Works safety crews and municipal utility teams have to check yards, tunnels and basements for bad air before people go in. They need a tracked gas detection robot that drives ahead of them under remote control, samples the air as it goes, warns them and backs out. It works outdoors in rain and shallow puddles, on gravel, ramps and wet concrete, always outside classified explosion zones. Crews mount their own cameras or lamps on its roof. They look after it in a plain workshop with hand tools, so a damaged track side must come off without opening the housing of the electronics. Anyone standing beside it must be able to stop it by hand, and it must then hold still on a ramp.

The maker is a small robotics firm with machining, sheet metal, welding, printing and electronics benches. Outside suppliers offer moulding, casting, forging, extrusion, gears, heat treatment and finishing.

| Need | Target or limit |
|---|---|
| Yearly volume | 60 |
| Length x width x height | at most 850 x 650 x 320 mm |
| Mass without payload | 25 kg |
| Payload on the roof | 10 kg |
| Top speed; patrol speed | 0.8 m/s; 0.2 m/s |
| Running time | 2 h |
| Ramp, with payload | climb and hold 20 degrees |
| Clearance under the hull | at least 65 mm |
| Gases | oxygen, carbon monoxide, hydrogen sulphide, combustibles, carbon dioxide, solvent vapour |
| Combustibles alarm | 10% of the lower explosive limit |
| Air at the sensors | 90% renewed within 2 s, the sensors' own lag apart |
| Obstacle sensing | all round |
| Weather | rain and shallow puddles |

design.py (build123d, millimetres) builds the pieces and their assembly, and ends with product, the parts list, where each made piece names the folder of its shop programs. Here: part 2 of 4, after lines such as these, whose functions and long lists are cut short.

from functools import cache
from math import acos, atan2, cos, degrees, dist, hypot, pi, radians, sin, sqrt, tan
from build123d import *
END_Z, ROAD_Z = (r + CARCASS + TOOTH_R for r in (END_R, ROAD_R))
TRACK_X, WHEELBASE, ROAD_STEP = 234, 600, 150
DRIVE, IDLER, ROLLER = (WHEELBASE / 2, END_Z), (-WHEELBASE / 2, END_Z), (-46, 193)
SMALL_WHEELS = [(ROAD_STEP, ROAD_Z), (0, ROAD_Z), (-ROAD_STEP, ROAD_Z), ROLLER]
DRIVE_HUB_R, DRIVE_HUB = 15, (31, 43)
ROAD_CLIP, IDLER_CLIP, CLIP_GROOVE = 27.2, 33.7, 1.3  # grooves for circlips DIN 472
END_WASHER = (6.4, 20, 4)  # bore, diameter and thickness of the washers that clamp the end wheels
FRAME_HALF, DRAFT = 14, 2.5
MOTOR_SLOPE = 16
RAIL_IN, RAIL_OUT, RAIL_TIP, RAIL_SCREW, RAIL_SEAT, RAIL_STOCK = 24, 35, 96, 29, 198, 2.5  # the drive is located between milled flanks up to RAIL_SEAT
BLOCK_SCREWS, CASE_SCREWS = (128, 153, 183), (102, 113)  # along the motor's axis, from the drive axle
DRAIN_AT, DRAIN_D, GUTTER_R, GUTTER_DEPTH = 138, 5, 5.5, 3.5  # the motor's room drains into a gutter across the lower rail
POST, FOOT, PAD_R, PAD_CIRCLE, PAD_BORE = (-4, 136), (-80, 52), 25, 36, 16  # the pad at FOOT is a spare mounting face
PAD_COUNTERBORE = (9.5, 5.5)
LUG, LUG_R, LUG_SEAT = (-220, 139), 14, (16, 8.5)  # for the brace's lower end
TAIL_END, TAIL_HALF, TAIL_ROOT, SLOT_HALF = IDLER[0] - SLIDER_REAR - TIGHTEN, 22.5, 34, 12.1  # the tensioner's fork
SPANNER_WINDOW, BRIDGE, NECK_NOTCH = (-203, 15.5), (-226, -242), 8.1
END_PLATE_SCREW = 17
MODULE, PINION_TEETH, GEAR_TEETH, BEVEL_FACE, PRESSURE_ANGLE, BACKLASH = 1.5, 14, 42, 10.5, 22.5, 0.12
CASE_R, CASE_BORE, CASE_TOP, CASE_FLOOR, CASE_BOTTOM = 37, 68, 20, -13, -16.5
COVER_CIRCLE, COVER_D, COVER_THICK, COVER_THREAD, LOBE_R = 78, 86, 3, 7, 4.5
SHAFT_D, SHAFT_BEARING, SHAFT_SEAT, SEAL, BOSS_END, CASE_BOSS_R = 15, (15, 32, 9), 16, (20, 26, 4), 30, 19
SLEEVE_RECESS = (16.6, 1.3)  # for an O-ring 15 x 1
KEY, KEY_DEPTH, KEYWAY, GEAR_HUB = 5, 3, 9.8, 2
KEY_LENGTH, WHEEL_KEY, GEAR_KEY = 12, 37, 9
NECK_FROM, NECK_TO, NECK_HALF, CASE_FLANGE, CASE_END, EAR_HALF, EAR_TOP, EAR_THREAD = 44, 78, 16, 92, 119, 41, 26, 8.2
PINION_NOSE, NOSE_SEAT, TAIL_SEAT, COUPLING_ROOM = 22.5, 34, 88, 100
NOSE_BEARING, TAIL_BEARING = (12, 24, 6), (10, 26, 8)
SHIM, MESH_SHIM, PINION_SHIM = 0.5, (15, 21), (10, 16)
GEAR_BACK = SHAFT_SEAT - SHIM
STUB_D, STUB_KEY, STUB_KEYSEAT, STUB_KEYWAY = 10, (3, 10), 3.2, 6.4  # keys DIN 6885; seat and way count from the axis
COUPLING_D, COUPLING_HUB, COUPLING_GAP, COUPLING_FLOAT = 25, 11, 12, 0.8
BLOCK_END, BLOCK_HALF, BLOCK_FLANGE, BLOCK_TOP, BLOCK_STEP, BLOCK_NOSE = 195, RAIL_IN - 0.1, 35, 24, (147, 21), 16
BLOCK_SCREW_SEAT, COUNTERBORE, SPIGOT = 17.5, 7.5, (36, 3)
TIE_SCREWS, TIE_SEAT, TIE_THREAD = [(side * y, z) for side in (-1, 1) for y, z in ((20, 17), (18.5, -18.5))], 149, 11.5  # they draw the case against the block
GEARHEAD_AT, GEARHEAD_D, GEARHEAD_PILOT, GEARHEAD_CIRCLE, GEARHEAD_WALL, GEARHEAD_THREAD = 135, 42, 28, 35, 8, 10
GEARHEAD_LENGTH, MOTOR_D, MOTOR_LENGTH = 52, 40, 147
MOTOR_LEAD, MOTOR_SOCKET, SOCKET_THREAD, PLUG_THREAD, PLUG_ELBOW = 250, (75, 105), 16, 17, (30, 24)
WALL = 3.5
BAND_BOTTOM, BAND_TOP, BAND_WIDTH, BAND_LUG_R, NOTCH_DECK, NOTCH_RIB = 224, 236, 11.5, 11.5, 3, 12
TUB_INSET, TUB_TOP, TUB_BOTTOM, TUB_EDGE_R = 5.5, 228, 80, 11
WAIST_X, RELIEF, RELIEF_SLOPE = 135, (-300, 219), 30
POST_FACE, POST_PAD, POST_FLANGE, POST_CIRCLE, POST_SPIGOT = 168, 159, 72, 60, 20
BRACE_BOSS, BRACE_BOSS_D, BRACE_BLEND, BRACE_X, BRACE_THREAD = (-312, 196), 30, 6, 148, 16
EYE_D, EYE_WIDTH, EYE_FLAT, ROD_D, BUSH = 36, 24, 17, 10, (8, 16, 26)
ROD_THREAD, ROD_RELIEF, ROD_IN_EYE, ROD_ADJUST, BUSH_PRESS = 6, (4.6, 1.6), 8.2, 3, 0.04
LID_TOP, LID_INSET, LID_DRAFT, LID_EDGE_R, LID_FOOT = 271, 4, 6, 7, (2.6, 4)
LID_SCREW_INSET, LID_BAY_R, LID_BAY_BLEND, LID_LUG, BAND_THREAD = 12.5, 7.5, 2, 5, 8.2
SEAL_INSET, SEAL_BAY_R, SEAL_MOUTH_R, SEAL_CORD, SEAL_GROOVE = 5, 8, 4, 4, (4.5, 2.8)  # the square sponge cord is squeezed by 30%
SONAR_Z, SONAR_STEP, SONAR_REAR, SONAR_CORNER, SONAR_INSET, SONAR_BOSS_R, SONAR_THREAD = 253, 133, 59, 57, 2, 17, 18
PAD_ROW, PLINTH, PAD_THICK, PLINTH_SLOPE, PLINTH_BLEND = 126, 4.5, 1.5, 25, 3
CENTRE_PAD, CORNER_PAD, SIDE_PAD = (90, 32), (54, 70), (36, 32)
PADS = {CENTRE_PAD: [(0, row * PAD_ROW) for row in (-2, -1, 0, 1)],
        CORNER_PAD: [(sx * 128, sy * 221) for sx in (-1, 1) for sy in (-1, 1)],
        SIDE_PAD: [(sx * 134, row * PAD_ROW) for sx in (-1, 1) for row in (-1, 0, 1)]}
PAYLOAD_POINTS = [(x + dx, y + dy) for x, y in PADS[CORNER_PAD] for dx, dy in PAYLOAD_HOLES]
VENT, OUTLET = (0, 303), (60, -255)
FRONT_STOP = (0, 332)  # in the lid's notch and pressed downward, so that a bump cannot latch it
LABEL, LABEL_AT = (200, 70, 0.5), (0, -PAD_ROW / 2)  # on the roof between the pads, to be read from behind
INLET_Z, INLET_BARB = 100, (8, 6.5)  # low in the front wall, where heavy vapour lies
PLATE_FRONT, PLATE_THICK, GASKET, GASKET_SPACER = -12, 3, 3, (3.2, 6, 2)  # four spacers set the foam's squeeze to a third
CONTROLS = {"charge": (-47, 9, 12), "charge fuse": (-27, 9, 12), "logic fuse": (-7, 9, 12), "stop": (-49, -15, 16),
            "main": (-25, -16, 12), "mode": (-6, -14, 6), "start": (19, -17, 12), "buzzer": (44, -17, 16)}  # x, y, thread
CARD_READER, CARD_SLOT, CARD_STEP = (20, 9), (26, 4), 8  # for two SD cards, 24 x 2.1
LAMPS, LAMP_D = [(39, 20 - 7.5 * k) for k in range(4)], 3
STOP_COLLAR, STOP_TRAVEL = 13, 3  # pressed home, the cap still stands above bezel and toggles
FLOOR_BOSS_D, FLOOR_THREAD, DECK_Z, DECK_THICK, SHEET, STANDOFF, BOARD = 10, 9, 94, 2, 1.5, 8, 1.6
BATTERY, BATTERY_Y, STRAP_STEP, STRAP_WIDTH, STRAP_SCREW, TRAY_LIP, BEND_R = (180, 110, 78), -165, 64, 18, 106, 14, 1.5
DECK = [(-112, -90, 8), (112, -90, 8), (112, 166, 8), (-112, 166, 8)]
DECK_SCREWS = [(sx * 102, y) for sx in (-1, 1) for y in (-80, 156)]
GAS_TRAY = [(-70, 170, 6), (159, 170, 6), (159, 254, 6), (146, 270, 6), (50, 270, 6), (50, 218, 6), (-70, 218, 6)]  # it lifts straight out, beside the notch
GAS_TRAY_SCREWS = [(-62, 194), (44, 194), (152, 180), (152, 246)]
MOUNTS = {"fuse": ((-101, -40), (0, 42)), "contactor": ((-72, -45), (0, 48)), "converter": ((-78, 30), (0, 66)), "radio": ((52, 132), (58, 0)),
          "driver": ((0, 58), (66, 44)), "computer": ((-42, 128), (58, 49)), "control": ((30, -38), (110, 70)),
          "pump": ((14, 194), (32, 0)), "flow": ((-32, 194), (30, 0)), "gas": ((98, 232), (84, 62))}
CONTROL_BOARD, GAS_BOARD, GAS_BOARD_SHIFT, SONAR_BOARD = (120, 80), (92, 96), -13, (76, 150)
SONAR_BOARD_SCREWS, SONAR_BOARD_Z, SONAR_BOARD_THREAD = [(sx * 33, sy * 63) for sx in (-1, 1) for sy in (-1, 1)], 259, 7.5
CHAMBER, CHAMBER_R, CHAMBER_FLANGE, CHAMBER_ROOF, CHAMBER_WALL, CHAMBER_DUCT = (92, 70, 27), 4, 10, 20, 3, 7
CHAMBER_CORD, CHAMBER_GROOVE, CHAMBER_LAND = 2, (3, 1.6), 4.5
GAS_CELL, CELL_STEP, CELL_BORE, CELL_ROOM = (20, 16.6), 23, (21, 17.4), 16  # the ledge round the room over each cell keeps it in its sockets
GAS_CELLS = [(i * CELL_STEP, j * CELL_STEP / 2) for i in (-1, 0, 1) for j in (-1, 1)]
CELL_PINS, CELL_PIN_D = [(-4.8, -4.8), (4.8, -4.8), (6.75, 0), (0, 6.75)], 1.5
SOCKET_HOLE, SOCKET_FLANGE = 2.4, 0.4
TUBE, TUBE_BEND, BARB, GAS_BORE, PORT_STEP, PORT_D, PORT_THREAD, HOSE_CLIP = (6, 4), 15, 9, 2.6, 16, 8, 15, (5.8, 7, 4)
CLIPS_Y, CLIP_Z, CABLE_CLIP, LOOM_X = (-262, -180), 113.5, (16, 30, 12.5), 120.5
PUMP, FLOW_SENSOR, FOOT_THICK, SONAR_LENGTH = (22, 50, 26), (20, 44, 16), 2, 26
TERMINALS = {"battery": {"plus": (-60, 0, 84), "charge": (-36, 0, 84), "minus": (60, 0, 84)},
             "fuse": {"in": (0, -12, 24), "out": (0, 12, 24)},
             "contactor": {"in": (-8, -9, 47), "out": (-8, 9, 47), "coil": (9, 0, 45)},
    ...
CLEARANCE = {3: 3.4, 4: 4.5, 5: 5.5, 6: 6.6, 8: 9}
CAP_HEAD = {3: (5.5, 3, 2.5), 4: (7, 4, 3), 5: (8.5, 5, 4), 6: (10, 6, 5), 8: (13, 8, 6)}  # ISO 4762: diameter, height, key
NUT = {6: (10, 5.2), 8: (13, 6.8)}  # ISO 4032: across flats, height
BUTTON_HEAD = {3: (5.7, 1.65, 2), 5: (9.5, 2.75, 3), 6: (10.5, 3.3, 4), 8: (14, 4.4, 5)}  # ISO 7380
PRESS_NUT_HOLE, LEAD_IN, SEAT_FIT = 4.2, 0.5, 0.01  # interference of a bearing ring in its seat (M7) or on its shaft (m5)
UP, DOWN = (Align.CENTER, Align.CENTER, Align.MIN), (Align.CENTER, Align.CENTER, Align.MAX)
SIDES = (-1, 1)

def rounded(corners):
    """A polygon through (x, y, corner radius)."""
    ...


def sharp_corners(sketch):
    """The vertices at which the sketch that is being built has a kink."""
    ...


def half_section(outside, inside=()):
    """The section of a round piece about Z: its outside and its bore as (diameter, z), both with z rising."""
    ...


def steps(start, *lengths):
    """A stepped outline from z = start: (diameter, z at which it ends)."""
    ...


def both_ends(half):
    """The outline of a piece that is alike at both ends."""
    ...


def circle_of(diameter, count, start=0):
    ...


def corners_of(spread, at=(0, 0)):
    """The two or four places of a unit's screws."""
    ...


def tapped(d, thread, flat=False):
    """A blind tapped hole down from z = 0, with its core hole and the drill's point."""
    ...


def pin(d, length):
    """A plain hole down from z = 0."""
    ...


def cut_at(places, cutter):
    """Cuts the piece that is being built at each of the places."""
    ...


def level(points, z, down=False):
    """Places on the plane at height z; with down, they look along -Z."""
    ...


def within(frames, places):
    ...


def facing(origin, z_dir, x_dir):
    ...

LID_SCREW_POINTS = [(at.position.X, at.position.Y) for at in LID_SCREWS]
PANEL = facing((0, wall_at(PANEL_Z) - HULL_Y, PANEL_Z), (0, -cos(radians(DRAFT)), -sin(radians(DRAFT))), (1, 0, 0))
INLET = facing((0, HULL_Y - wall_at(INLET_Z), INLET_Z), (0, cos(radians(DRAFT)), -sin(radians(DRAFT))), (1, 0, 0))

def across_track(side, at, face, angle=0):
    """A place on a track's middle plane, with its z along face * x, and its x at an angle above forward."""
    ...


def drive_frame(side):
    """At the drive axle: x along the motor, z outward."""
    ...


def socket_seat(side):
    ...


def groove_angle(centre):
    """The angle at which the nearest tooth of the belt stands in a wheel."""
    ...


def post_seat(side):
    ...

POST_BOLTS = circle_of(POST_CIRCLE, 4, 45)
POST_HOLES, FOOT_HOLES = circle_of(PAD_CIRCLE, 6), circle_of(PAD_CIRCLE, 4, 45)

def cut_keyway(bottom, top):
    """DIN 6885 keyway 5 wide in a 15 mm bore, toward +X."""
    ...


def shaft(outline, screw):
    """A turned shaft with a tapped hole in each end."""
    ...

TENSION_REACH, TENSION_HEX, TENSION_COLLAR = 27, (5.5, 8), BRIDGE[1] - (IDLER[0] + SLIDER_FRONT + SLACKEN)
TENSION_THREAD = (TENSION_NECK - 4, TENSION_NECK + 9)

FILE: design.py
TENSION_END = TENSION_THREAD[1] + TENSION_HEX[1]
TENSION_SCREW = [(6.6, -TENSION_REACH), *steps(0.7 - TENSION_REACH, (8, -2.5), (6.2, 0), (14, TENSION_COLLAR), (8, TENSION_THREAD[1] - 0.8)), *steps(TENSION_THREAD[1], (6.3, TENSION_END))]


@cache
def make_tension_screw():
    """Collar and lock nut clamp it to the frame's bridge."""
    with BuildPart() as screw:
        revolve(half_section(TENSION_SCREW), Axis.Z)
        with BuildSketch(Plane.XY.offset(TENSION_THREAD[1])):
            Circle(8)
            RegularPolygon(TENSION_HEX[0] / 2, 6, major_radius=False, mode=Mode.SUBTRACT)
        extrude(amount=TENSION_HEX[1], mode=Mode.SUBTRACT)
    return screw.part


@cache
def make_end_plate():
    with BuildPart() as plate:
        with BuildSketch():
            RectangleRounded(2 * TAIL_HALF + 2, 2 * FRAME_HALF - 4, 3)
            with Locations([(side * END_PLATE_SCREW, 0) for side in SIDES]):
                Circle(CLEARANCE[4] / 2, mode=Mode.SUBTRACT)
        extrude(amount=DECK_THICK)
    return plate.part


# ================================================================ bevel stage, packed with grease: X along the motor, Z outward along the drive axle
COVER_SCREWS = circle_of(COVER_CIRCLE, 4, 45)
EAR_SCREWS = [(along, side * RAIL_SCREW) for along in CASE_SCREWS for side in SIDES]
FLANGE_SCREWS = [(along, side * RAIL_SCREW) for along in BLOCK_SCREWS for side in SIDES]
GEARHEAD_SCREWS = circle_of(GEARHEAD_CIRCLE, 4, 45)
SPIGOT_D, SPIGOT_END, CLIP_AT = SPIGOT[0] - 0.04, CASE_END + SPIGOT[1], TAIL_SEAT + TAIL_BEARING[2]
SHAFT_SEAT_D, MOTOR_ROOM, GEARHEAD_SEAT = SHAFT_BEARING[1] - SEAT_FIT, GEARHEAD_D + 0.5, GEARHEAD_AT - GEARHEAD_WALL
ALONG_MOTOR = facing((0, 0, 0), (1, 0, 0), (0, 0, 1))
DRAINS = [facing((DRAIN_AT, side * BLOCK_HALF, 0), (0, side, 0), (1, 0, 0)) for side in SIDES]  # in both walls, so that one block serves left and right


def case_flange(half):
    """The case's end, with the length from which its spigot is cut. With the block's width it lies between the frame's rails, and its ears lie on them."""
    with BuildSketch() as sketch:
        with Locations(((CASE_FLANGE + SPIGOT_END) / 2, 0)):
            RectangleRounded(SPIGOT_END - CASE_FLANGE, 2 * half, 2)
    return sketch.sketch


def case_outline():
    """The case seen along the axle: its round body with four lobes, the neck and the flange."""
    with BuildSketch() as sketch:
        Circle(CASE_R)
        with Locations(COVER_SCREWS):
            Circle(LOBE_R)
        Rectangle(CASE_FLANGE + 1, 2 * NECK_HALF, align=(Align.MIN, Align.CENTER))
        add(case_flange(BLOCK_HALF))
        fillet([v for v in sharp_corners(sketch) if v.X < CASE_FLANGE - 1], 6.2)
        fillet(sharp_corners(sketch), 5.2)
    return sketch.sketch


def on_joint(x, down=False):
    """The places of the screws between case and block, looking along the motor."""
    return [facing((x, y, z), (-1 if down else 1, 0, 0), (0, 0, 1)) for y, z in TIE_SCREWS]


@cache
def make_gear_case():
    seat_end = SHAFT_SEAT + SHAFT_BEARING[2]
    with BuildPart() as case:
        extrude(Pos(0, 0, CASE_BOTTOM) * case_outline(), CASE_TOP - CASE_BOTTOM)
        extrude(Pos(0, 0, CASE_BOTTOM) * case_flange(BLOCK_HALF), -BLOCK_TOP - CASE_BOTTOM)
        extrude(Pos(0, 0, FRAME_HALF) * case_flange(EAR_HALF), EAR_TOP - FRAME_HALF)
        split(bisect_by=Plane.YZ.offset(CASE_END), keep=Keep.BOTTOM)
        with Locations(ALONG_MOTOR * Pos(0, 0, CASE_END)):  # the spigot centres the motor block
            Cylinder(SPIGOT_D / 2, SPIGOT[1], align=UP)
        chamfer(case.edges().sort_by(Axis.X)[-1], LEAD_IN)
        for face in SIDES:  # the neck passes between the wheel's rims
            with Locations((NECK_FROM, 0, face * FRAME_HALF)):
                Box(NECK_TO - NECK_FROM, 2 * EAR_HALF, 20, align=(Align.MIN, Align.CENTER, (UP if face > 0 else DOWN)[2]), mode=Mode.SUBTRACT)
        with Locations((0, 0, CASE_BOTTOM)):
            Cylinder(CASE_BOSS_R, BOSS_END + CASE_BOTTOM, align=DOWN)
        bore = steps(-BOSS_END, (SEAL[1], -seat_end), (SHAFT_SEAT_D, CASE_FLOOR), (CASE_BORE, CASE_TOP - 0.6))
        revolve(half_section([*bore, (CASE_BORE + 1.2, CASE_TOP)]), Axis.Z, mode=Mode.SUBTRACT)
        bore = steps(20, (NOSE_BEARING[1], TAIL_SEAT), (TAIL_BEARING[1], CLIP_AT), (ROAD_CLIP, CLIP_AT + CLIP_GROOVE), (TAIL_BEARING[1], COUPLING_ROOM), (GEARHEAD_PILOT, SPIGOT_END))
        revolve(ALONG_MOTOR * half_section(bore), Axis.X, mode=Mode.SUBTRACT)
        cut_at(level(COVER_SCREWS, CASE_TOP), tapped(3, COVER_THREAD))
        cut_at(level(EAR_SCREWS, FRAME_HALF, down=True), tapped(4, EAR_THREAD))
        cut_at(on_joint(CASE_END), tapped(4, TIE_THREAD))
    return case.part


COVER_GROOVE = (CASE_BORE - 2.3, 17, 19)
COVER_OUTSIDE = [(CASE_BORE - 0.8, SHAFT_SEAT), *steps(SHAFT_SEAT + 0.4, (CASE_BORE - 0.05, COVER_GROOVE[1]), (COVER_GROOVE[0], COVER_GROOVE[2]),
                                                       (CASE_BORE - 0.05, CASE_TOP), (COVER_D, CASE_TOP + COVER_THICK), (2 * CASE_BOSS_R, BOSS_END))]
COVER_BORE = [(SHAFT_BEARING[1] + 1, SHAFT_SEAT), *steps(SHAFT_SEAT + 0.5, (SHAFT_SEAT_D, SHAFT_SEAT + SHAFT_BEARING[2]), (SEAL[1], BOSS_END - 0.4)), (SEAL[1] + 0.8, BOSS_END)]


@cache
def make_case_cover():
    with BuildPart() as cover:
        revolve(half_section(COVER_OUTSIDE, COVER_BORE), Axis.Z)
        cut_at(level(COVER_SCREWS, CASE_TOP + COVER_THICK), pin(CLEARANCE[3], COVER_THICK))
    return cover.part


def block_crown():
    """The raised part of the block's outer face, with its round nose."""
    with BuildSketch() as sketch:
        with Locations((BLOCK_STEP[0], 0)):
            Rectangle(BLOCK_END - BLOCK_STEP[0], 2 * BLOCK_FLANGE, align=(Align.MIN, Align.CENTER))
        with Locations((BLOCK_STEP[0] + 2, 0)):
            Circle(BLOCK_NOSE)
        fillet([v for v in sharp_corners(sketch) if abs(v.Y) < BLOCK_FLANGE - 1], 6.2)
    return sketch.sketch


@cache
def make_motor_block():
    """Its screwed faces to the gear case and to the gear head are closed with flange sealant, which is not drawn"""
    with BuildPart() as block:
        with BuildSketch(Plane.YZ.offset(CASE_END)):
            with Locations((0, -BLOCK_TOP)):
                Rectangle(2 * BLOCK_HALF, BLOCK_TOP + FRAME_HALF, align=(Align.CENTER, Align.MIN))
            with Locations((0, FRAME_HALF)):
                Rectangle(2 * BLOCK_FLANGE, BLOCK_STEP[1] - FRAME_HALF, align=(Align.CENTER, Align.MIN))
        extrude(amount=BLOCK_END - CASE_END)
        extrude(Pos(0, 0, BLOCK_STEP[1]) * block_crown(), BLOCK_TOP - BLOCK_STEP[1])
        bore = [(SPIGOT[0] + 2 * LEAD_IN, CASE_END), *steps(CASE_END + LEAD_IN, (SPIGOT[0], GEARHEAD_SEAT), (GEARHEAD_PILOT, GEARHEAD_AT), (MOTOR_ROOM, BLOCK_END))]
        revolve(ALONG_MOTOR * half_section(bore), Axis.X, mode=Mode.SUBTRACT)
        front = [ALONG_MOTOR * at for at in level(GEARHEAD_SCREWS, CASE_END, down=True)]
        cut_at(front, pin(CLEARANCE[4], GEARHEAD_AT - CASE_END))
        cut_at(front, pin(COUNTERBORE, GEARHEAD_SEAT - CASE_END))
        cut_at(on_joint(BLOCK_END), pin(CLEARANCE[4], BLOCK_END - CASE_END))
        cut_at(on_joint(BLOCK_END), pin(COUNTERBORE, BLOCK_END - TIE_SEAT))
        cut_at(level(FLANGE_SCREWS, BLOCK_TOP), pin(CLEARANCE[4], BLOCK_TOP - FRAME_HALF))
        cut_at(level(FLANGE_SCREWS, BLOCK_TOP), pin(COUNTERBORE, BLOCK_TOP - BLOCK_SCREW_SEAT))
        cut_at(DRAINS, pin(DRAIN_D, DRAIN_D))
    return block.part


DRIVE_END = DRIVE_HUB[1] - 1  # below the hubs' faces, however the shims are shared
DRIVE_SHAFT = [(SHAFT_D - 1, -DRIVE_END), *steps(0.5 - DRIVE_END, (SHAFT_D - 0.01, -GEAR_BACK), (SEAL[0] - 1, GEAR_HUB), (SHAFT_D - 0.01, DRIVE_END - 0.5)), (SHAFT_D - 1, DRIVE_END)]
KEYSEATS = [(GEAR_KEY, KEY_LENGTH), *((face * (WHEEL_KEY + 2.5), KEY_LENGTH + 7) for face in SIDES)]  # those for the wheels run out at the ends


def on_shaft(z):
    """The floor of a keyseat on the drive shaft."""
    return facing((SHAFT_D / 2 - KEY_DEPTH, 0, z), (1, 0, 0), (0, 0, 1))


@cache
def make_drive_shaft():
    with BuildPart() as piece:
        add(shaft(DRIVE_SHAFT, 6))
        for z, length in KEYSEATS:
            with BuildSketch(Plane(on_shaft(z))):
                SlotOverall(length, KEY)
            extrude(amount=KEY, mode=Mode.SUBTRACT)
    return piece.part


SLEEVE_AT, SLEEVE_BORE = SHAFT_SEAT + SHAFT_BEARING[2], SHAFT_D + 0.03
SLEEVE = [(SEAL[0] - 1, SLEEVE_AT), *steps(SLEEVE_AT + 1, (SEAL[0], DRIVE_HUB[0]))]
SLEEVE_INSIDE = steps(SLEEVE_AT, (SLEEVE_RECESS[0], SLEEVE_AT + SLEEVE_RECESS[1]), (SLEEVE_BORE, DRIVE_HUB[0]))


@cache
def make_seal_sleeve():
    """The lip seal runs on it, and an O-ring seals it to the shaft."""
    with BuildPart() as sleeve:
        revolve(half_section(SLEEVE, SLEEVE_INSIDE), Axis.Z)
    return sleeve.part


END_WASHER_OUTSIDE = [*steps(0, (END_WASHER[1], END_WASHER[2] - 1)), (END_WASHER[1] - 2, END_WASHER[2])]


@cache
def make_end_washer():
    """Hardened, and thick enough to carry its screw's full preload across a bore of 15."""
    with BuildPart() as washer:
        revolve(half_section(END_WASHER_OUTSIDE, steps(0, (END_WASHER[0], END_WASHER[2]))), Axis.Z)
    return washer.part


# ================================================================ posts and braces
FRAME_INSIDE = TRACK_X - FRAME_HALF
POST_LENGTH, BRACE_POST_LENGTH, FLANGE = FRAME_INSIDE - POST_FACE, FRAME_INSIDE - BRACE_X - BUSH[2], 9


def frame_spigot(z):
    """The spigot with which a post enters the frame at z."""
    return [*steps(z, (PAD_BORE - 0.04, z + 3.5)), (PAD_BORE - 1, z + 4)]


TRACK_POST = [(POST_SPIGOT - 1, -2.5), *steps(-2, (POST_SPIGOT - 0.06, 0), (POST_FLANGE, 7)), (32, 7), *steps(9, (28, POST_LENGTH - FLANGE), (2 * PAD_R - 2, POST_LENGTH)), *frame_spigot(POST_LENGTH)]
BRACE_POST = [(16, 0), *steps(BRACE_POST_LENGTH - 12, (2 * LUG_R - 2, BRACE_POST_LENGTH)), *frame_spigot(BRACE_POST_LENGTH)]
POST_BORE = 10


@cache
def make_track_post():
    with BuildPart() as post:
        revolve(half_section(TRACK_POST, steps(-2.5, (POST_BORE, POST_LENGTH + 4))), Axis.Z)
        cut_at(level(POST_BOLTS, 7), pin(CLEARANCE[6], 7))
        cut_at(level(POST_HOLES, POST_LENGTH), pin(5, FLANGE))
    return post.part


@cache
def make_brace_post():
    with BuildPart() as post:
        revolve(half_section(BRACE_POST), Axis.Z)
        cut_at([*level([(0, 0)], 0, down=True), *level([(0, 0)], BRACE_POST[-1][1])], tapped(8, BRACE_THREAD))
    return post.part


EYE = both_ends([(EYE_D, EYE_WIDTH / 2 - 1), (EYE_D - 2, EYE_WIDTH / 2)])
EYE_BORE = both_ends([(BUSH[1] - BUSH_PRESS, EYE_WIDTH / 2 - 0.5), (BUSH[1] + 1, EYE_WIDTH / 2)])


@cache
def make_brace_eye():
    with BuildPart() as eye:
        revolve(half_section(EYE, EYE_BORE), Axis.Z)
        cut_at([facing((EYE_D / 2, 0, 0), (1, 0, 0), (0, 1, 0))], pin(ROD_D + 2, EYE_D / 2 - EYE_FLAT))
        for way, d in ((1, ROD_THREAD), (-1, 5)):
            cut_at([facing((way * EYE_D / 2, 0, 0), (way, 0, 0), (0, 1, 0))], pin(d, EYE_D / 2))
    return eye.part


def rod_end(shoulder, way, length):
    """From a shoulder outward: relief, thread and chamfer."""
    return [(d, shoulder + way * z) for d, z in [(ROD_D, 0), *steps(0, (ROD_RELIEF[0], ROD_RELIEF[1]), (ROD_THREAD, length - 0.5)), (ROD_THREAD - 1, length)]]


ROD_SPAN = dist(BRACE_BOSS, LUG) - 2 * EYE_FLAT
ROD_SHOULDER = ROD_SPAN - NUT[ROD_THREAD][1] - ROD_ADJUST
BRACE_ROD = rod_end(0, -1, ROD_IN_EYE)[::-1] + rod_end(ROD_SHOULDER, 1, ROD_SPAN - ROD_SHOULDER + ROD_IN_EYE)


@cache
def make_brace_rod():
    """The upper eye seats on its shoulder; the lower one is turned into line and to length, and a jam nut locks it."""
    with BuildPart() as rod:
        revolve(half_section(BRACE_ROD), Axis.Z)
    return rod.part


# ================================================================ standard parts
def socket_screw(d, length, head, key, depth):
    tip = 0.12 * d
    with BuildPart() as screw:
        revolve(half_section([(d - 2 * tip, -length), *steps(tip - length, (d, 0)), *head]), Axis.Z)
        with BuildSketch(Plane.XY.offset(head[-1][1])):
            RegularPolygon(key / 2, 6, major_radius=False)
        extrude(amount=-depth, mode=Mode.SUBTRACT)
    return screw.part


@cache
def make_cap_screw(d, length):  # ISO 4762
    across, high, key = CAP_HEAD[d]
    return socket_screw(d, length, [(across, 0), (across, 0.9 * high), (across - 0.16 * d, high)], key, 0.55 * high)


@cache
def make_button_screw(d, length):  # ISO 7380
    across, high, key = BUTTON_HEAD[d]
    return socket_screw(d, length, [(across, 0), (across, 0.15 * high), (0.9 * across, 0.4 * high), (0.7 * across, 0.75 * high), (1.25 * key, high)], key, 0.6 * high)


@cache
def make_set_screw(d, length):  # ISO 4026
    with BuildPart() as screw:
        revolve(half_section([(0.76 * d, -length), *steps(0.12 * d - length, (d, 0))]), Axis.Z)
        with BuildSketch():
            RegularPolygon(d / 4, 6, major_radius=False)
        extrude(amount=-d / 2, mode=Mode.SUBTRACT)
    return screw.part


@cache
def make_ring(bore, outside, width):
    """Washers, standoffs and hubs."""
    with BuildPart() as ring:
        Cylinder(outside / 2, width, align=UP)
        Hole(bore / 2)
    return ring.part


def make_shim_pack(bore, outside):  # DIN 988
    return make_ring(bore + 0.1, outside, SHIM)


@cache
def make_shaft_seal():
    """Its rubber rim is larger than its seat, and its lip smaller than the sleeve."""
    bore, outside, width = SEAL
    with BuildPart() as seal:
        revolve(half_section(steps(0, (outside + 0.2, width)), [(bore + 1.5, 0), (bore - 0.6, 1.2), (bore + 1.5, width)]), Axis.Z)
    return seal.part


def race(bearing):
    return bearing[0] + 0.32 * (bearing[1] - bearing[0])


@cache
def make_inner_ring(bearing):
    bore, _, width = bearing
    with BuildPart() as ring:
        revolve(half_section(steps(0, (race(bearing), width)), [(bore + 0.6, 0), *steps(0.3, (bore, width - 0.3)), (bore + 0.6, width)]), Axis.Z)
    return ring.part


@cache
def make_outer_ring(bearing):
    """With the seals, which lie below the rings' faces."""
    bore, outside, width = bearing
    land = outside - 0.22 * (outside - bore)
    with BuildPart() as ring:
        revolve(half_section([(outside - 0.6, 0), *steps(0.3, (outside, width - 0.3)), (outside - 0.6, width)],
                             steps(0, (land, 0.3), (race(bearing) + 0.1, width - 0.3), (land, width))), Axis.Z)
    return ring.part


@cache
def make_circlip(bore, outside, thick):  # DIN 471 and DIN 472
    with BuildPart() as clip:
        add(make_ring(bore, outside, thick))
        Box(outside, bore / 5, 3 * thick, align=(Align.MIN, Align.CENTER, Align.CENTER), mode=Mode.SUBTRACT)
    return clip.part


@cache
def make_o_ring(bore, cord):
    with BuildPart() as ring:
        Torus((bore + cord) / 2, cord / 2)
    return ring.part


@cache
def make_key(length):  # DIN 6885 A
    with BuildPart() as key:
        with BuildSketch():
            SlotOverall(length, KEY)
        extrude(amount=KEY)
    return key.part


@cache
def make_stub_key():  # DIN 6885 B
    with BuildPart() as key:
        Box(STUB_KEY[0], STUB_KEY[0], STUB_KEY[1], align=(Align.MIN, Align.CENTER, Align.MAX))
    return key.part


def hexagon(flats, bottom, top):
    with BuildSketch(Plane.XY.offset(bottom)) as sketch:
        RegularPolygon(flats / 2, 6, major_radius=False)
    extrude(sketch.sketch, top - bottom)


@cache
def make_panel_nut(d):
    with BuildPart() as nut:
        hexagon(d + 3, 0, 2.5)
        Hole(d / 2)
    return nut.part


@cache
def make_nut(d):  # ISO 4032
    with BuildPart() as nut:
        hexagon(NUT[d][0], 0, NUT[d][1])
        Hole(d / 2)
    return nut.part


SOCKET_BACK, SOCKET_NOSE = 14, 16


@cache
def make_motor_socket():
    with BuildPart() as socket:
        revolve(half_section(steps(-SOCKET_BACK, (SOCKET_THREAD, 0), (22, 3), (PLUG_THREAD, SOCKET_NOSE))), Axis.Z)
        cut_at([Pos(0, 0, SOCKET_NOSE)], pin(13, 10))
    return socket.part


@cache
def make_motor_plug():
    """An angled plug as it sits on its socket; the lead leaves toward +X. Its coupling nut and its key are not drawn apart"""
    length, height = PLUG_ELBOW
    with BuildPart() as plug:
        revolve(half_section([*steps(6, (21, SOCKET_NOSE + 2), (19, height + 8)), (16, height + 9.5)], [(PLUG_THREAD, 6), (PLUG_THREAD, SOCKET_NOSE), (0, SOCKET_NOSE), (0, height + 9.5)]), Axis.Z)
        with Locations(facing((0, 0, height), (1, 0, 0), (0, 1, 0))):
            Cylinder(7.5, length, align=UP)
    return plug.part


@cache
def make_bush():
    """A steel sleeve in rubber in a steel shell; the sleeve stands out at both ends."""
    bore, outside, length = BUSH
    with BuildPart() as bush:
        revolve(half_section(both_ends([(outside, EYE_WIDTH / 2), (12, EYE_WIDTH / 2), (12, length / 2)]), steps(-length / 2, (bore + 0.2, length / 2))), Axis.Z)
    return bush.part


# ================================================================ bought parts of the drive
def bevel(teeth, mate, front, back):
    """A straight bevel gear about Z, with its cone's apex at the origin and a gap toward +X. front and back: its body as (diameter, z)."""
    cone, reach = atan2(teeth, mate), MODULE * hypot(teeth, mate) / 2
    toe, round_r, angle = 1 - BEVEL_FACE / reach, reach * tan(cone), radians(PRESSURE_ANGLE)

    def heel(up):
        return 2 * (reach * sin(cone) + up * cos(cone)), reach * cos(cone) - up * sin(cone)

    def flank(up, side):
        lean = acos(min(round_r * cos(angle) / (round_r + up), 1))
        half = (pi * MODULE + 2 * BACKLASH) / 4 / round_r + tan(lean) - lean - tan(angle) + angle
        d, z = heel((round_r + up) * cos(half) - round_r)
        return Vector(d / 2, side * (round_r + up) * sin(half), z)

    heights = [MODULE * k for k in (-1.25, -0.6, -0.2, 0.2, 0.6, 1.15)]
    crown = heel(2 * MODULE)
    gap = [*(flank(up, 1) for up in heights), Vector(crown[0] / 2, 0, crown[1]), *(flank(up, -1) for up in heights[::-1])]
    with BuildPart() as cutter:
        loft([Face(Wire.make_polygon([p * scale for p in gap])) for scale in (toe - 0.05, 1.05)], ruled=True)
    rim = [tuple(toe * v for v in heel(up)) for up in (-1.6 * MODULE, MODULE)] + [heel(MODULE), heel(-1.6 * MODULE)]
    with BuildPart() as gear:
        revolve(half_section([*front[1:], *rim, *back[:-1]], [front[0], back[-1]]), Axis.Z)
        with PolarLocations(0, teeth):
            add(cutter.part, mode=Mode.SUBTRACT)
    return gear.part


@cache
def make_bevel_gear():
    with BuildPart() as gear:
        add(bevel(GEAR_TEETH, PINION_TEETH, [(SHAFT_D, GEAR_HUB), (26, GEAR_HUB), (26, 10), (41, 10)],
                  [(60, SHAFT_SEAT - 1), (SEAL[0], SHAFT_SEAT - 1), (SEAL[0], GEAR_BACK), (SHAFT_D, GEAR_BACK)]))
        cut_keyway(GEAR_HUB, GEAR_BACK)
    return gear.part


PINION_CLIP = CLIP_AT + SHIM
COUPLING_AT = PINION_CLIP + 1.1
STUB_END, COUPLING_END = COUPLING_AT + COUPLING_HUB, COUPLING_AT + 2 * COUPLING_HUB + COUPLING_GAP
PINION_SHANK = [*steps(32.5, (15, NOSE_SEAT), (NOSE_BEARING[0] + SEAT_FIT, NOSE_SEAT + NOSE_BEARING[2]), (NOSE_BEARING[0] - 0.1, TAIL_SEAT - SHIM),
                       (TAIL_BEARING[0] + SEAT_FIT, PINION_CLIP), (9.6, COUPLING_AT), (STUB_D - 0.01, STUB_END - 0.5)), (STUB_D - 1, STUB_END), (0, STUB_END)]


def cut_stub_keyseat(z):
    """From z up, toward +X."""
    with Locations((STUB_KEYSEAT, 0, z)):
        Box(STUB_D, STUB_KEY[0], STUB_KEY[1], align=(Align.MIN, Align.CENTER, Align.MIN), mode=Mode.SUBTRACT)


@cache
def make_bevel_pinion():
    """Its 14 teeth are cut on its shank, which runs in both bearings."""
    with BuildPart() as pinion:
        add(bevel(PINION_TEETH, GEAR_TEETH, [(0, PINION_NOSE)], PINION_SHANK))
        cut_stub_keyseat(STUB_END - STUB_KEY[1])
    return pinion.part


def sectors(z, angles, half):
    """Sectors of the coupling's ring, each so many degrees to both sides of its angle."""
    with BuildSketch(Plane.XY.offset(z)) as sketch:
        for angle in angles:
            Polygon((0, 0), *((20 * cos(radians(angle + side * half)), 20 * sin(radians(angle + side * half))) for side in SIDES), align=None)
        Circle(COUPLING_D / 2, mode=Mode.INTERSECT)
        Circle(STUB_KEYWAY + 0.4, mode=Mode.SUBTRACT)
    return sketch.sketch


@cache
def make_coupling_hub():
    """It drives by a key, and lies captive between the spider and a stop on its shaft."""
    with BuildPart() as hub:
        revolve(half_section(steps(0, (16, 1), (COUPLING_D, COUPLING_HUB)), steps(0, (STUB_D, COUPLING_HUB))), Axis.Z)
        Box(STUB_KEYWAY, STUB_KEY[0], COUPLING_HUB, align=(Align.MIN, Align.CENTER, Align.MIN), mode=Mode.SUBTRACT)
        extrude(sectors(COUPLING_HUB, (0, 180), 25), COUPLING_GAP - 1)
    return hub.part


@cache
def make_coupling_spider():
    with BuildPart() as spider:
        extrude(sectors(0, (45, 135, 225, 315), 20), COUPLING_GAP)
        Cylinder(STUB_KEYWAY + 0.4, COUPLING_GAP, align=UP)
    return spider.part


@cache
def make_gearmotor():
    """Along +Z from its mounting face: planetary head, and one closed can round motor, brake and encoder. Its potted cable leaves toward -X."""
    with BuildPart() as motor:
        revolve(half_section([*steps(-2, (GEARHEAD_PILOT - 0.04, 0), (GEARHEAD_D, GEARHEAD_LENGTH), (MOTOR_D, MOTOR_LENGTH - 1)), (MOTOR_D - 2, MOTOR_LENGTH)]), Axis.Z)
        with Locations(facing((-17, 0, MOTOR_LEAD - GEARHEAD_AT), (-1, 0, 0), (0, 1, 0))):
            Cylinder(6, 6, align=UP)
        cut_at(level([(0, 0)], -2, down=True), pin(STUB_D + 2.06, 22))
        cut_at(level(GEARHEAD_SCREWS, 0, down=True), pin(4, GEARHEAD_THREAD))
    return motor.part


MOTOR_SHAFT_END, MOTOR_SHOULDER = COUPLING_END - COUPLING_HUB - GEARHEAD_AT, COUPLING_END + COUPLING_FLOAT - GEARHEAD_AT


@cache
def make_gearmotor_shaft():
    with BuildPart() as piece:
        revolve(half_section([(STUB_D - 1, MOTOR_SHAFT_END), *steps(MOTOR_SHAFT_END + 0.5, (STUB_D - 0.01, MOTOR_SHOULDER), (STUB_D + 2, 19.9))]), Axis.Z)
        cut_stub_keyseat(MOTOR_SHAFT_END)
    return piece.part


# ================================================================ trays, boards and the gas chamber
def mount_holes(*units):
    return [point for unit in units for point in corners_of(MOUNTS[unit][1], MOUNTS[unit][0])]


DECK_NUTS, DECK_STANDOFFS = mount_holes("fuse", "contactor", "converter", "radio"), mount_holes("driver", "computer", "control")
CHAMBER_SCREWS = [(i * MOUNTS["gas"][1][0] / 2, j * MOUNTS["gas"][1][1] / 2) for i in (-1, 0, 1) for j in (-1, 0, 1) if i or j]
GAS_AT, PUMP_AT, FLOW_AT = (MOUNTS[unit][0] for unit in ("gas", "pump", "flow"))
TRAY_NUTS, TRAY_STANDOFFS = mount_holes("pump", "flow"), [(GAS_AT[0] + x, GAS_AT[1] + y) for x, y in CHAMBER_SCREWS]
DECK_WINDOWS = [((30, -38), (90, 50)), ((0, 58), (46, 30)), ((-42, 128), (40, 34)), ((74, 56), (56, 84)), ((-94, 108), (20, 68)), ((-78, 30), (26, 48)), ((-40, -42), (18, 76))]
TRAY_WINDOWS = [(GAS_AT, (68, 46)), ((98, 186), (80, 17))]
DECK_TOP = DECK_Z + DECK_THICK
BOARD_Z = DECK_TOP + STANDOFF


def carrier(outline, screws, press_holes, windows):
    with BuildPart() as plate:
        with BuildSketch():
            add(rounded(outline))
            for points, d in ((screws, CLEARANCE[4]), (press_holes, PRESS_NUT_HOLE)):
                with Locations(points):
                    Circle(d / 2, mode=Mode.SUBTRACT)
            for at, window in windows:
                with Locations(at):
                    RectangleRounded(*window, 8, mode=Mode.SUBTRACT)
        extrude(amount=DECK_THICK)
    return plate.part


@cache
def make_board_deck():
    return carrier(DECK, DECK_SCREWS, DECK_NUTS + DECK_STANDOFFS, DECK_WINDOWS)


@cache
def make_gas_tray():
    return carrier(GAS_TRAY, GAS_TRAY_SCREWS, TRAY_NUTS + TRAY_STANDOFFS, TRAY_WINDOWS)


MAT, MAT_SQUEEZED, MAT_WIDTH = 6, 4, 13
STRAP_END, STRAP_INSIDE, STRAP_HEIGHT = STRAP_SCREW + 5, BATTERY[0] / 2 + 0.5, MAT_SQUEEZED + BATTERY[2]
TRAY_INSIDE, TRAY_WINDOW = BATTERY[1] / 2 + 0.5, (64, 76)
TRAY_HOLES = corners_of((2 * STRAP_SCREW, STRAP_STEP))
TRAY_WINDOW_AT = [(side * 42, 0) for side in SIDES]

@cache
def make_battery_tray():
    inner, outer = TRAY_INSIDE, TRAY_INSIDE + SHEET
    section = [(-outer, TRAY_LIP), (-outer, 0, BEND_R + SHEET), (outer, 0, BEND_R + SHEET), (outer, TRAY_LIP),
               (inner, TRAY_LIP), (inner, SHEET, BEND_R), (-inner, SHEET, BEND_R), (-inner, TRAY_LIP)]
    with BuildPart() as tray:
        extrude(Plane.YZ * rounded(section), STRAP_END, both=True)
        cut_at(level(TRAY_HOLES, SHEET), pin(CLEARANCE[4], SHEET))
        with BuildSketch():
            with Locations(TRAY_WINDOW_AT):
                RectangleRounded(*TRAY_WINDOW, 8)
        extrude(amount=SHEET, mode=Mode.SUBTRACT)
    return tray.part


@cache
def make_battery_strap():
    inner, outer, big = STRAP_INSIDE, STRAP_INSIDE + SHEET, BEND_R + SHEET
    half = [(inner, STRAP_HEIGHT, BEND_R), (inner, 0, big), (STRAP_END, 0, 0), (STRAP_END, SHEET, 0), (outer, SHEET, BEND_R), (outer, STRAP_HEIGHT + SHEET, big)]
    with BuildPart() as strap:
        extrude(Plane.XZ * rounded(half + [(-x, z, r) for x, z, r in half[::-1]]), STRAP_WIDTH / 2, both=True)
        cut_at(level([(side * STRAP_SCREW, 0) for side in SIDES], SHEET), pin(CLEARANCE[4], SHEET))
    return strap.part


@cache
def make_battery_mat():
    with BuildPart() as mat:
        with BuildSketch():
            RectangleRounded(BATTERY[0] - 4, BATTERY[1] - 4, 5)
            RectangleRounded(BATTERY[0] - 4 - 2 * MAT_WIDTH, BATTERY[1] - 4 - 2 * MAT_WIDTH, 5, mode=Mode.SUBTRACT)
        extrude(amount=MAT)
    return mat.part


def bare_board(size, holes, shift=0):
    with BuildPart() as board:
        with BuildSketch():
            with Locations((0, shift)):
                RectangleRounded(*size, 2)
            with Locations(holes):
                Circle(1.6, mode=Mode.SUBTRACT)
        extrude(amount=BOARD)
    return board.part


CHAMBER_PORTS = [(side * CELL_STEP, 0) for side in SIDES]


@cache
def make_control_board():
    return bare_board(CONTROL_BOARD, corners_of(MOUNTS["control"][1]))


@cache
def make_gas_board():
    with BuildPart() as board:
        add(bare_board(GAS_BOARD, CHAMBER_SCREWS, GAS_BOARD_SHIFT))
        cut_at(within(level(GAS_CELLS, 0), level(CELL_PINS, BOARD)), pin(SOCKET_HOLE, BOARD))
    return board.part


@cache
def make_sonar_board():
    return bare_board(SONAR_BOARD, SONAR_BOARD_SCREWS)


def chamber_flange():
    with BuildSketch() as sketch:
        RectangleRounded(*CHAMBER[:2], CHAMBER_R)
    return sketch.sketch


def round_cells(out):
    """The outline that runs so far outside the cells' centres."""
    with BuildSketch() as sketch:
        RectangleRounded(2 * (CELL_STEP + out), CELL_STEP + 2 * out, out)
    return sketch.sketch


def chamber_duct():
    """A ring through the cells' centres: the sample parts at one port, sweeps three cells on each side, and meets at the other."""
    with BuildSketch() as sketch:
        add(round_cells(CHAMBER_DUCT / 2))
        Rectangle(2 * CELL_STEP - CHAMBER_DUCT, CELL_STEP - CHAMBER_DUCT, mode=Mode.SUBTRACT)
    return sketch.sketch


CHAMBER_BODY, CHAMBER_SEAL = (CELL_BORE[0] / 2 + out for out in (CHAMBER_WALL, CHAMBER_LAND))


def chamber_groove():
    with BuildSketch() as sketch:
        for side, mode in ((1, Mode.ADD), (-1, Mode.SUBTRACT)):
            add(round_cells(CHAMBER_SEAL + side * CHAMBER_GROOVE[0] / 2), mode=mode)
    return sketch.sketch


@cache
def make_gas_chamber():
    """It fits each cell closely, so that little air has to be changed, and seats on the gas board, which is its floor."""
    with BuildPart() as chamber:
        extrude(chamber_flange(), CHAMBER_FLANGE)
        extrude(round_cells(CHAMBER_BODY), CHAMBER[2])
        for d, depth in (CELL_BORE, (CELL_ROOM, CHAMBER_ROOF)):
            cut_at(level(GAS_CELLS, 0, down=True), pin(d, depth))
        extrude(chamber_duct(), CHAMBER_ROOF, mode=Mode.SUBTRACT)
        extrude(chamber_groove(), CHAMBER_GROOVE[1], mode=Mode.SUBTRACT)
        cut_at(level(CHAMBER_SCREWS, CHAMBER_FLANGE), pin(CLEARANCE[3], CHAMBER_FLANGE))
        cut_at(level(CHAMBER_PORTS, CHAMBER[2]), pin(5, CHAMBER[2] - CHAMBER_ROOF))
    return chamber.part


@cache
def make_chamber_seal():
    """An O-ring, as it lies in the chamber's groove."""
    way = round_cells(CHAMBER_SEAL).wire()
    with BuildPart() as seal:
        with BuildSketch(Plane(way @ 0, z_dir=way % 0)):
            Circle(CHAMBER_CORD / 2)
        sweep(path=way)
    return seal.part


# ================================================================ bought sensors and panel parts; z = 0 is the face that they sit on
@cache
def make_sonar():
    with BuildPart() as sonar:
        revolve(half_section([*steps(-SONAR_LENGTH, (8, 4 - SONAR_LENGTH), (SONAR_THREAD, 0), (24, 1.2)), (23, 1.8)]), Axis.Z)
        with BuildSketch(Plane.XY.offset(1.8)):
            Circle(8.5)
            Circle(7, mode=Mode.SUBTRACT)
        extrude(amount=-1, mode=Mode.SUBTRACT)
    return sonar.part


# How far each control reaches behind the plate's front, and where its two lugs stand.
LUGS = {"charge": (18, (2.5, 0)), "charge fuse": (40, (3, 0)), "logic fuse": (40, (3, 0)), "stop": (36, (4, 0)),
        "main": (26, (0, 9)), "mode": (17, (0, 4)), "start": (26, (3, 0)), "buzzer": (27, (4, 0))}
READER_DEPTH = 38


def add_lugs(control):
    reach, (x, y) = LUGS[control]
    with Locations((x, y, -reach), (-x, -y, -reach)):
        Box(3, 3, 6, align=UP)


def round_control(control, head):
    """Goes in from the front, and takes a nut behind the plate."""
    with BuildPart() as piece:
        revolve(half_section([*steps(5 - LUGS[control][0], (CONTROLS[control][2], 0)), *head]), Axis.Z)
        add_lugs(control)
    return piece.part


def toggle(control, case, lever, lean):
    """Goes in from behind, and takes a nut in front of the plate."""
    thread = CONTROLS[control][2]
    with BuildPart() as switch:
        with Locations((0, 0, -PLATE_THICK)):
            Box(*case, LUGS[control][0] - PLATE_THICK - 5, align=DOWN)
            Cylinder(thread / 2, PLATE_THICK + 6, align=UP)
        with Locations(Pos(0, 0, 3) * Rot(lean, 0, 0)):
            Cone(1.3, 2.1, lever, align=UP)
        add_lugs(control)
    return switch.part


@cache
def make_stop_button():
    with BuildPart() as button:
        add(round_control("stop", steps(0, (21, STOP_COLLAR))))
        cut_at([Pos(0, 0, STOP_COLLAR)], pin(8.1, 15))
    return button.part


@cache
def make_stop_cap():
    with BuildPart() as cap:
        revolve(half_section([*steps(-11, (8, STOP_TRAVEL), (23, 8)), (20, 10.5), (12, 12)]), Axis.Z)
    return cap.part


@cache
def make_charge_socket():
    with BuildPart() as socket:
        add(round_control("charge", steps(0, (15, 2), (12, 7))))
        cut_at([Pos(0, 0, 7)], pin(9.5, 9))
        with Locations((-2, 0, -2), (2, 0, -2)):
            Cylinder(0.7, 6, align=UP)
    return socket.part


@cache
def make_fuse_holder():
    with BuildPart() as holder:
        add(round_control("charge fuse", [*steps(0, (16, 3), (13, 8)), (11, 9)]))
        with Locations((0, 0, 9)):
            Box(9, 1.2, 3, mode=Mode.SUBTRACT)
    return holder.part


@cache
def make_start_button():
    return round_control("start", [*steps(0, (16, 2), (12, 4)), (9, 5)])


@cache
def make_buzzer():
    with BuildPart() as buzzer:
        add(round_control("buzzer", [*steps(0, (19.5, 4)), (17.5, 5)]))
        cut_at([Pos(0, 0, 5)], pin(3, 4))
    return buzzer.part


@cache
def make_main_switch():
    return toggle("main", (15, 27), 17, 14)


@cache
def make_mode_switch():
    return toggle("mode", (8, 13), 17, 0)


@cache
def make_card_reader():
    with BuildPart() as reader:
        with Locations((0, 0, -PLATE_THICK)):
            Box(30, 15, READER_DEPTH - PLATE_THICK, align=DOWN)
        for shrink, radius, depth, mode in ((0.4, 0.8, -PLATE_THICK, Mode.ADD), (1.6, 0.1, -32, Mode.SUBTRACT)):
            with BuildSketch():
                with Locations([(0, side * CARD_STEP / 2) for side in SIDES]):
                    RectangleRounded(CARD_SLOT[0] - shrink, CARD_SLOT[1] - shrink, radius)
            extrude(amount=depth, mode=mode)
    return reader.part


@cache
def make_lamp():
    with BuildPart() as lamp:
        revolve(half_section([*steps(0, (3.8, 1), (LAMP_D, 3.7)), (2.2, 4.7), (0.4, 5.2)]), Axis.Z)
        with Locations((-1.25, 0), (1.25, 0)):
            Box(0.5, 0.5, 4, align=DOWN)
    return lamp.part


@cache
def make_antenna():
    with BuildPart() as antenna:
        revolve(half_section([*steps(-12, (6, 0), (10, 5), (8, 30)), (5, 32)]), Axis.Z)
    return antenna.part


@cache
def make_hull_vent():
    with BuildPart() as vent:
        Cylinder(3, 7, align=DOWN)
        hexagon(10, 0, 4)
        cut_at([Pos(0, 0, 2)], pin(3, 9))
    return vent.part


# ================================================================ bought units inside the hull
def footed(unit, foot, case):
    """A case on a flat foot with two screw holes."""
    with BuildPart() as piece:
        for width, length, height in ((*foot, FOOT_THICK), case):
            with BuildSketch() as outline:
                RectangleRounded(width, length, 2)
            extrude(outline.sketch, height)
        cut_at(level(corners_of(MOUNTS[unit][1]), FOOT_THICK), pin(CLEARANCE[3], FOOT_THICK))
    return piece.part


def add_terminals(unit, bottom):
    for x, y, top in TERMINALS[unit].values():
        with Locations((x, y, bottom)):
            Box(8, 8, top - bottom, align=UP)


@cache
def make_battery():
    with BuildPart() as battery:
        Box(*BATTERY, align=UP)
        fillet(battery.edges(), 4)
        add_terminals("battery", BATTERY[2])
    return battery.part


@cache
def make_main_fuse():
    with BuildPart() as holder:
        add(footed("fuse", (20, 52), (20, 34, 18)))
        with Locations((0, 0, 18)):
            Box(19, 5, 8, align=UP)
        add_terminals("fuse", 18)
    return holder.part


@cache
def make_contactor():
    with BuildPart() as contactor:
        add(footed("contactor", (30, 58), (34, 36, 40)))
        add_terminals("contactor", 40)
    return contactor.part


@cache
def make_converter():
    with BuildPart() as converter:
        add(footed("converter", (36, 76), (42, 54, 19)))
        with Locations((0, 0, 19)):
            with GridLocations(6, 0, 6, 1):
                Box(3, 30, 8, mode=Mode.SUBTRACT)
        add_terminals("converter", 19)
    return converter.part


@cache
def make_radio():
    with BuildPart() as radio:
        add(footed("radio", (68, 30), (46, 38, 12)))
        add_terminals("radio", 12)
    return radio.part


@cache
def make_motor_driver():
    with BuildPart() as driver:
        add(bare_board((74, 52), corners_of(MOUNTS["driver"][1])))
        with Locations((0, 6, BOARD)):
            Box(44, 34, 3, align=UP)
            with GridLocations(6, 0, 8, 1):
                Box(2, 34, 13, align=UP)
        add_terminals("driver", BOARD)
    return driver.part


@cache
def make_computer():
    with BuildPart() as computer:
        add(bare_board((76, 56), corners_of(MOUNTS["computer"][1])))
        with Locations((-4, 2, BOARD)):
            Box(26, 26, 2, align=UP)
            with GridLocations(4, 0, 7, 1):
                Box(1.5, 26, 9, align=UP)
        add_terminals("computer", BOARD)
    return computer.part


@cache
def make_clinch_nut():
    with BuildPart() as nut:
        revolve(half_section(steps(-0.9, (PRESS_NUT_HOLE, 0), (6.3, 1.5)), steps(-0.9, (3, 1.5))), Axis.Z)
    return nut.part


@cache
def make_cable_clip():
    """A loop on an adhesive foot."""
    length, width, height = CABLE_CLIP
    with BuildPart() as clip:
        Box(length, width, SHEET, align=UP)
        Box(6, width, height, align=UP)
        with Locations((0, 0, SHEET)):
            Box(6, width - 2 * SHEET, height - 2 * SHEET, align=UP, mode=Mode.SUBTRACT)
    return clip.part


@cache
def make_cell_socket():
    """Closed below and soldered all round, so that no gas passes through the board."""
    with BuildPart() as socket:
        revolve(half_section(steps(-5, (SOCKET_HOLE - 0.1, 0), (3, SOCKET_FLANGE))), Axis.Z)
        cut_at([Pos(0, 0, SOCKET_FLANGE)], pin(CELL_PIN_D, 4.8))
    return socket.part


@cache
def make_gas_cell():
    """A module with its own potentiostat or bridge, converter and temperature sensor; it plugs into four sockets."""
    with BuildPart() as cell:
        Cylinder(GAS_CELL[0] / 2, GAS_CELL[1], align=UP)
        with Locations(CELL_PINS):
            Cylinder(CELL_PIN_D / 2, 4, align=DOWN)
    return cell.part


def barb(z):
    """The outline of a tube nipple that stands on z."""
    return [(TUBE[1] + 0.2, z), (TUBE[1] + 0.2, z + BARB - 1.5), (TUBE[1] - 0.5, z + BARB)]


def gas_unit(unit, foot, case):
    """A unit with two nipples on top and a passage between them."""
    ports = [(0, side * PORT_STEP / 2) for side in SIDES]
    with BuildPart() as nipple:
        revolve(half_section(barb(0)), Axis.Z)
    with BuildPart() as piece:
        add(footed(unit, foot, case))
        with Locations(level(ports, case[2])):
            add(nipple.part)
        cut_at(level(ports, case[2] + BARB), pin(GAS_BORE, BARB + 6))
        with Locations((0, 0, case[2] - 6)):
            Box(6, PORT_STEP + 6, 4, mode=Mode.SUBTRACT)
        add_terminals(unit, case[2])
    return piece.part


@cache
def make_pump():
    return gas_unit("pump", (42, 20), PUMP)


@cache
def make_flow_sensor():
    return gas_unit("flow", (40, 20), FLOW_SENSOR)


@cache
def make_tube_nipple():
    with BuildPart() as nipple:
        revolve(half_section([*steps(CHAMBER_ROOF - CHAMBER[2], (5, 0)), *barb(3)]), Axis.Z)
        hexagon(8, 0, 3)
        Hole(GAS_BORE / 2)
    return nipple.part


@cache
def make_gas_inlet():
    """A swivelling bulkhead elbow with a sintered filter in its head. The nipple outside points down, and takes the hose for test gas."""
    side = facing((0, 0, -INLET_BARB[1]), (0, -1, 0), (1, 0, 0))
    with BuildPart() as port:
        revolve(half_section([(15, -12), *steps(-11, (17, 0), (PORT_D, PORT_THREAD)), *barb(PORT_THREAD)]), Axis.Z)
        revolve(side * half_section([(TUBE[1] + 0.2, 0), *barb(INLET_BARB[0])[1:]]), Axis((0, 0, -INLET_BARB[1]), (0, 1, 0)))
        cut_at([Pos(0, 0, PORT_THREAD + BARB)], pin(GAS_BORE + 0.2, PORT_THREAD + BARB + INLET_BARB[1] + 2))
        cut_at([side * Pos(0, 0, INLET_BARB[0] + BARB)], pin(GAS_BORE, INLET_BARB[0] + BARB))
    return port.part


@cache
def make_gas_outlet():
    """A bulkhead fitting with a flat head, which takes little from the ground clearance."""
    with BuildPart() as port:
        revolve(half_section([*steps(0, (PORT_D, PORT_THREAD)), *barb(PORT_THREAD)]), Axis.Z)
        hexagon(12, -3, 0)
        Hole(GAS_BORE / 2)
    return port.part


CHAMBER_Z = BOARD_Z + BOARD
NIPPLE_Z, PUMP_Z, FLOW_Z = CHAMBER_Z + CHAMBER[2] + 3, DECK_TOP + PUMP[2], DECK_TOP + FLOW_SENSOR[2]
PUMP_IN, PUMP_OUT, FLOW_IN, FLOW_OUT = ((x, y + side * PORT_STEP / 2) for x, y in (PUMP_AT, FLOW_AT) for side in (1, -1))
CHAMBER_OUT, CHAMBER_IN = ((GAS_AT[0] + x, GAS_AT[1] + y) for x, y in CHAMBER_PORTS)
# The pump comes last, so that chamber and flow sensor are under suction and a leak draws air in; only the exhaust is under pressure, and it is clipped.
TUBE_RUNS = {
    "inlet": [(*CHAMBER_IN, NIPPLE_Z), (*CHAMBER_IN, 162), (96, 262, 162), *(tuple((INLET * Pos(0, 0, -PORT_THREAD - run)).position) for run in (26, 0))],
    "chamber": [(*CHAMBER_OUT, NIPPLE_Z), (*CHAMBER_OUT, 168), (*FLOW_IN, 168), (*FLOW_IN, FLOW_Z)],
    "pump": [(*FLOW_OUT, FLOW_Z), (*FLOW_OUT, 150), (*PUMP_IN, 150), (*PUMP_IN, PUMP_Z)],
    "exhaust": [(*PUMP_OUT, PUMP_Z), (*PUMP_OUT, 148), (LOOM_X, 150, 148), (LOOM_X, 110, 104), (LOOM_X, -232, 104), (96, -248, 126), (*OUTLET, 126), (*OUTLET, TUB_BOTTOM + PORT_THREAD)]}


@cache
def make_tube(run):
    with BuildPart() as tube:
        with BuildLine() as way:
            FilletPolyline(TUBE_RUNS[run], radius=TUBE_BEND)
        with BuildSketch(Plane.XY.offset(TUBE_RUNS[run][0][2])):
            with Locations(TUBE_RUNS[run][0][:2]):
                Circle(TUBE[0] / 2)
                Circle(TUBE[1] / 2, mode=Mode.SUBTRACT)
        sweep(path=way.line)
    return tube.part


# ================================================================ where every copy stands; the left track's copies come first
def lift(places, z, down=False):
    return [at * Pos(0, 0, z) * Rot(180 * down, 0, 0) for at in places]


def wheel_halves(centres):
    return [across_track(side, centre, face, groove_angle(centre)) for side in SIDES for centre in centres for face in (-side, side)]


def pinion_frame(side):
    """Z along the motor, turned so that the pinion's teeth stand in the gear's gaps."""
    gear = side * degrees(groove_angle(DRIVE) - pi + radians(MOTOR_SLOPE))
    return drive_frame(side) * ALONG_MOTOR * Rot(0, 0, (180 / PINION_TEETH - gear * GEAR_TEETH / PINION_TEETH) % (360 / PINION_TEETH))


def control_seat(control, z=0, down=False):
    return PANEL * level([CONTROLS[control][:2]], PLATE_FRONT + z, down)[0]


def clip_seat(side, y):
    """On the inside of the tub's waist."""
    a = radians(DRAFT)
    return facing((side * (WAIST_X - WALL - (TUB_TOP - CLIP_Z) * tan(a)), y, CLIP_Z), (-side * cos(a), 0, sin(a)), (0, 1, 0))


def unit_seat(unit, z):
    return Pos(*MOUNTS[unit][0], z)


ROAD_HALVES, IDLER_HALVES, DRIVE_HALVES = wheel_halves(SMALL_WHEELS), wheel_halves([IDLER]), wheel_halves([DRIVE])
FRAMES = [across_track(side, (0, 0), 1) for side in SIDES]
SLIDERS = [across_track(side, IDLER, 1) for side in SIDES]
CASES, PINIONS, SHAFTS = [drive_frame(side) for side in SIDES], [pinion_frame(side) for side in SIDES], DRIVE_HALVES[1::2]
MOTORS = within(CASES, [ALONG_MOTOR * Pos(0, 0, GEARHEAD_AT)])
HUBS = within(PINIONS, [Pos(0, 0, COUPLING_AT), Pos(0, 0, COUPLING_END) * Rot(0, 0, 90) * Rot(180, 0, 0)])
BRACE_ANGLE = atan2(LUG[1] - BRACE_BOSS[1], LUG[0] - BRACE_BOSS[0])
EYES = [facing((side * (BRACE_X + BUSH[2] / 2), *at), (side * way, 0, 0), (0, way * cos(BRACE_ANGLE), way * sin(BRACE_ANGLE)))
        for side in SIDES for at, way in ((BRACE_BOSS, 1), (LUG, -1))]
RODS = within(EYES[::2], [facing((EYE_FLAT, 0, 0), (1, 0, 0), (0, 1, 0))])
TENSION_SCREWS = [facing((side * TRACK_X, BRIDGE[1] - TENSION_COLLAR, END_Z), (0, 1, 0), (1, 0, 0)) for side in SIDES]
POSTS = [post_seat(side) for side in SIDES]
SOCKETS = [socket_seat(side) for side in SIDES]
SONAR_BOARD_SEAT = Pos(0, 0, SONAR_BOARD_Z) * Rot(0, 180, 0)
STOPS = [control_seat("stop"), *level([FRONT_STOP], BAND_TOP)]
BATTERY_SEAT = Pos(0, BATTERY_Y, DECK_Z + SHEET + MAT_SQUEEZED)
UNIT_SEATS = {"battery": BATTERY_SEAT, **{unit: unit_seat(unit, DECK_TOP) for unit in ("fuse", "contactor", "converter", "radio", "pump", "flow")},
              **{unit: unit_seat(unit, BOARD_Z) for unit in ("driver", "computer", "control", "gas")}}
CELLS = within([UNIT_SEATS["gas"]], level(GAS_CELLS, BOARD))


def pad_screws(centre, holes):
    return [across_track(side, (centre[0] + y, centre[1] + z), side) * Pos(0, 0, FRAME_HALF - PAD_COUNTERBORE[1]) for side in SIDES for y, z in holes]


PLACES = {
    "Tub": [Pos()], "Seam band": [Pos()], "Lid": [Pos()],
    "Lid seal": [Pos(0, 0, BAND_TOP - SEAL_GROOVE[1])],
    "Lid screw, locking patch": level(LID_SCREW_POINTS, BAND_TOP + LID_LUG),
    **{name: level(PADS[size], LID_TOP + PLINTH) for name, size in (("Centre pad", CENTRE_PAD), ("Corner pad", CORNER_PAD), ("Side pad", SIDE_PAD))},
    "Payload plug": level(PAYLOAD_POINTS, LID_TOP + PLINTH + PAD_THICK),
    "Warning label": level([LABEL_AT], LID_TOP),
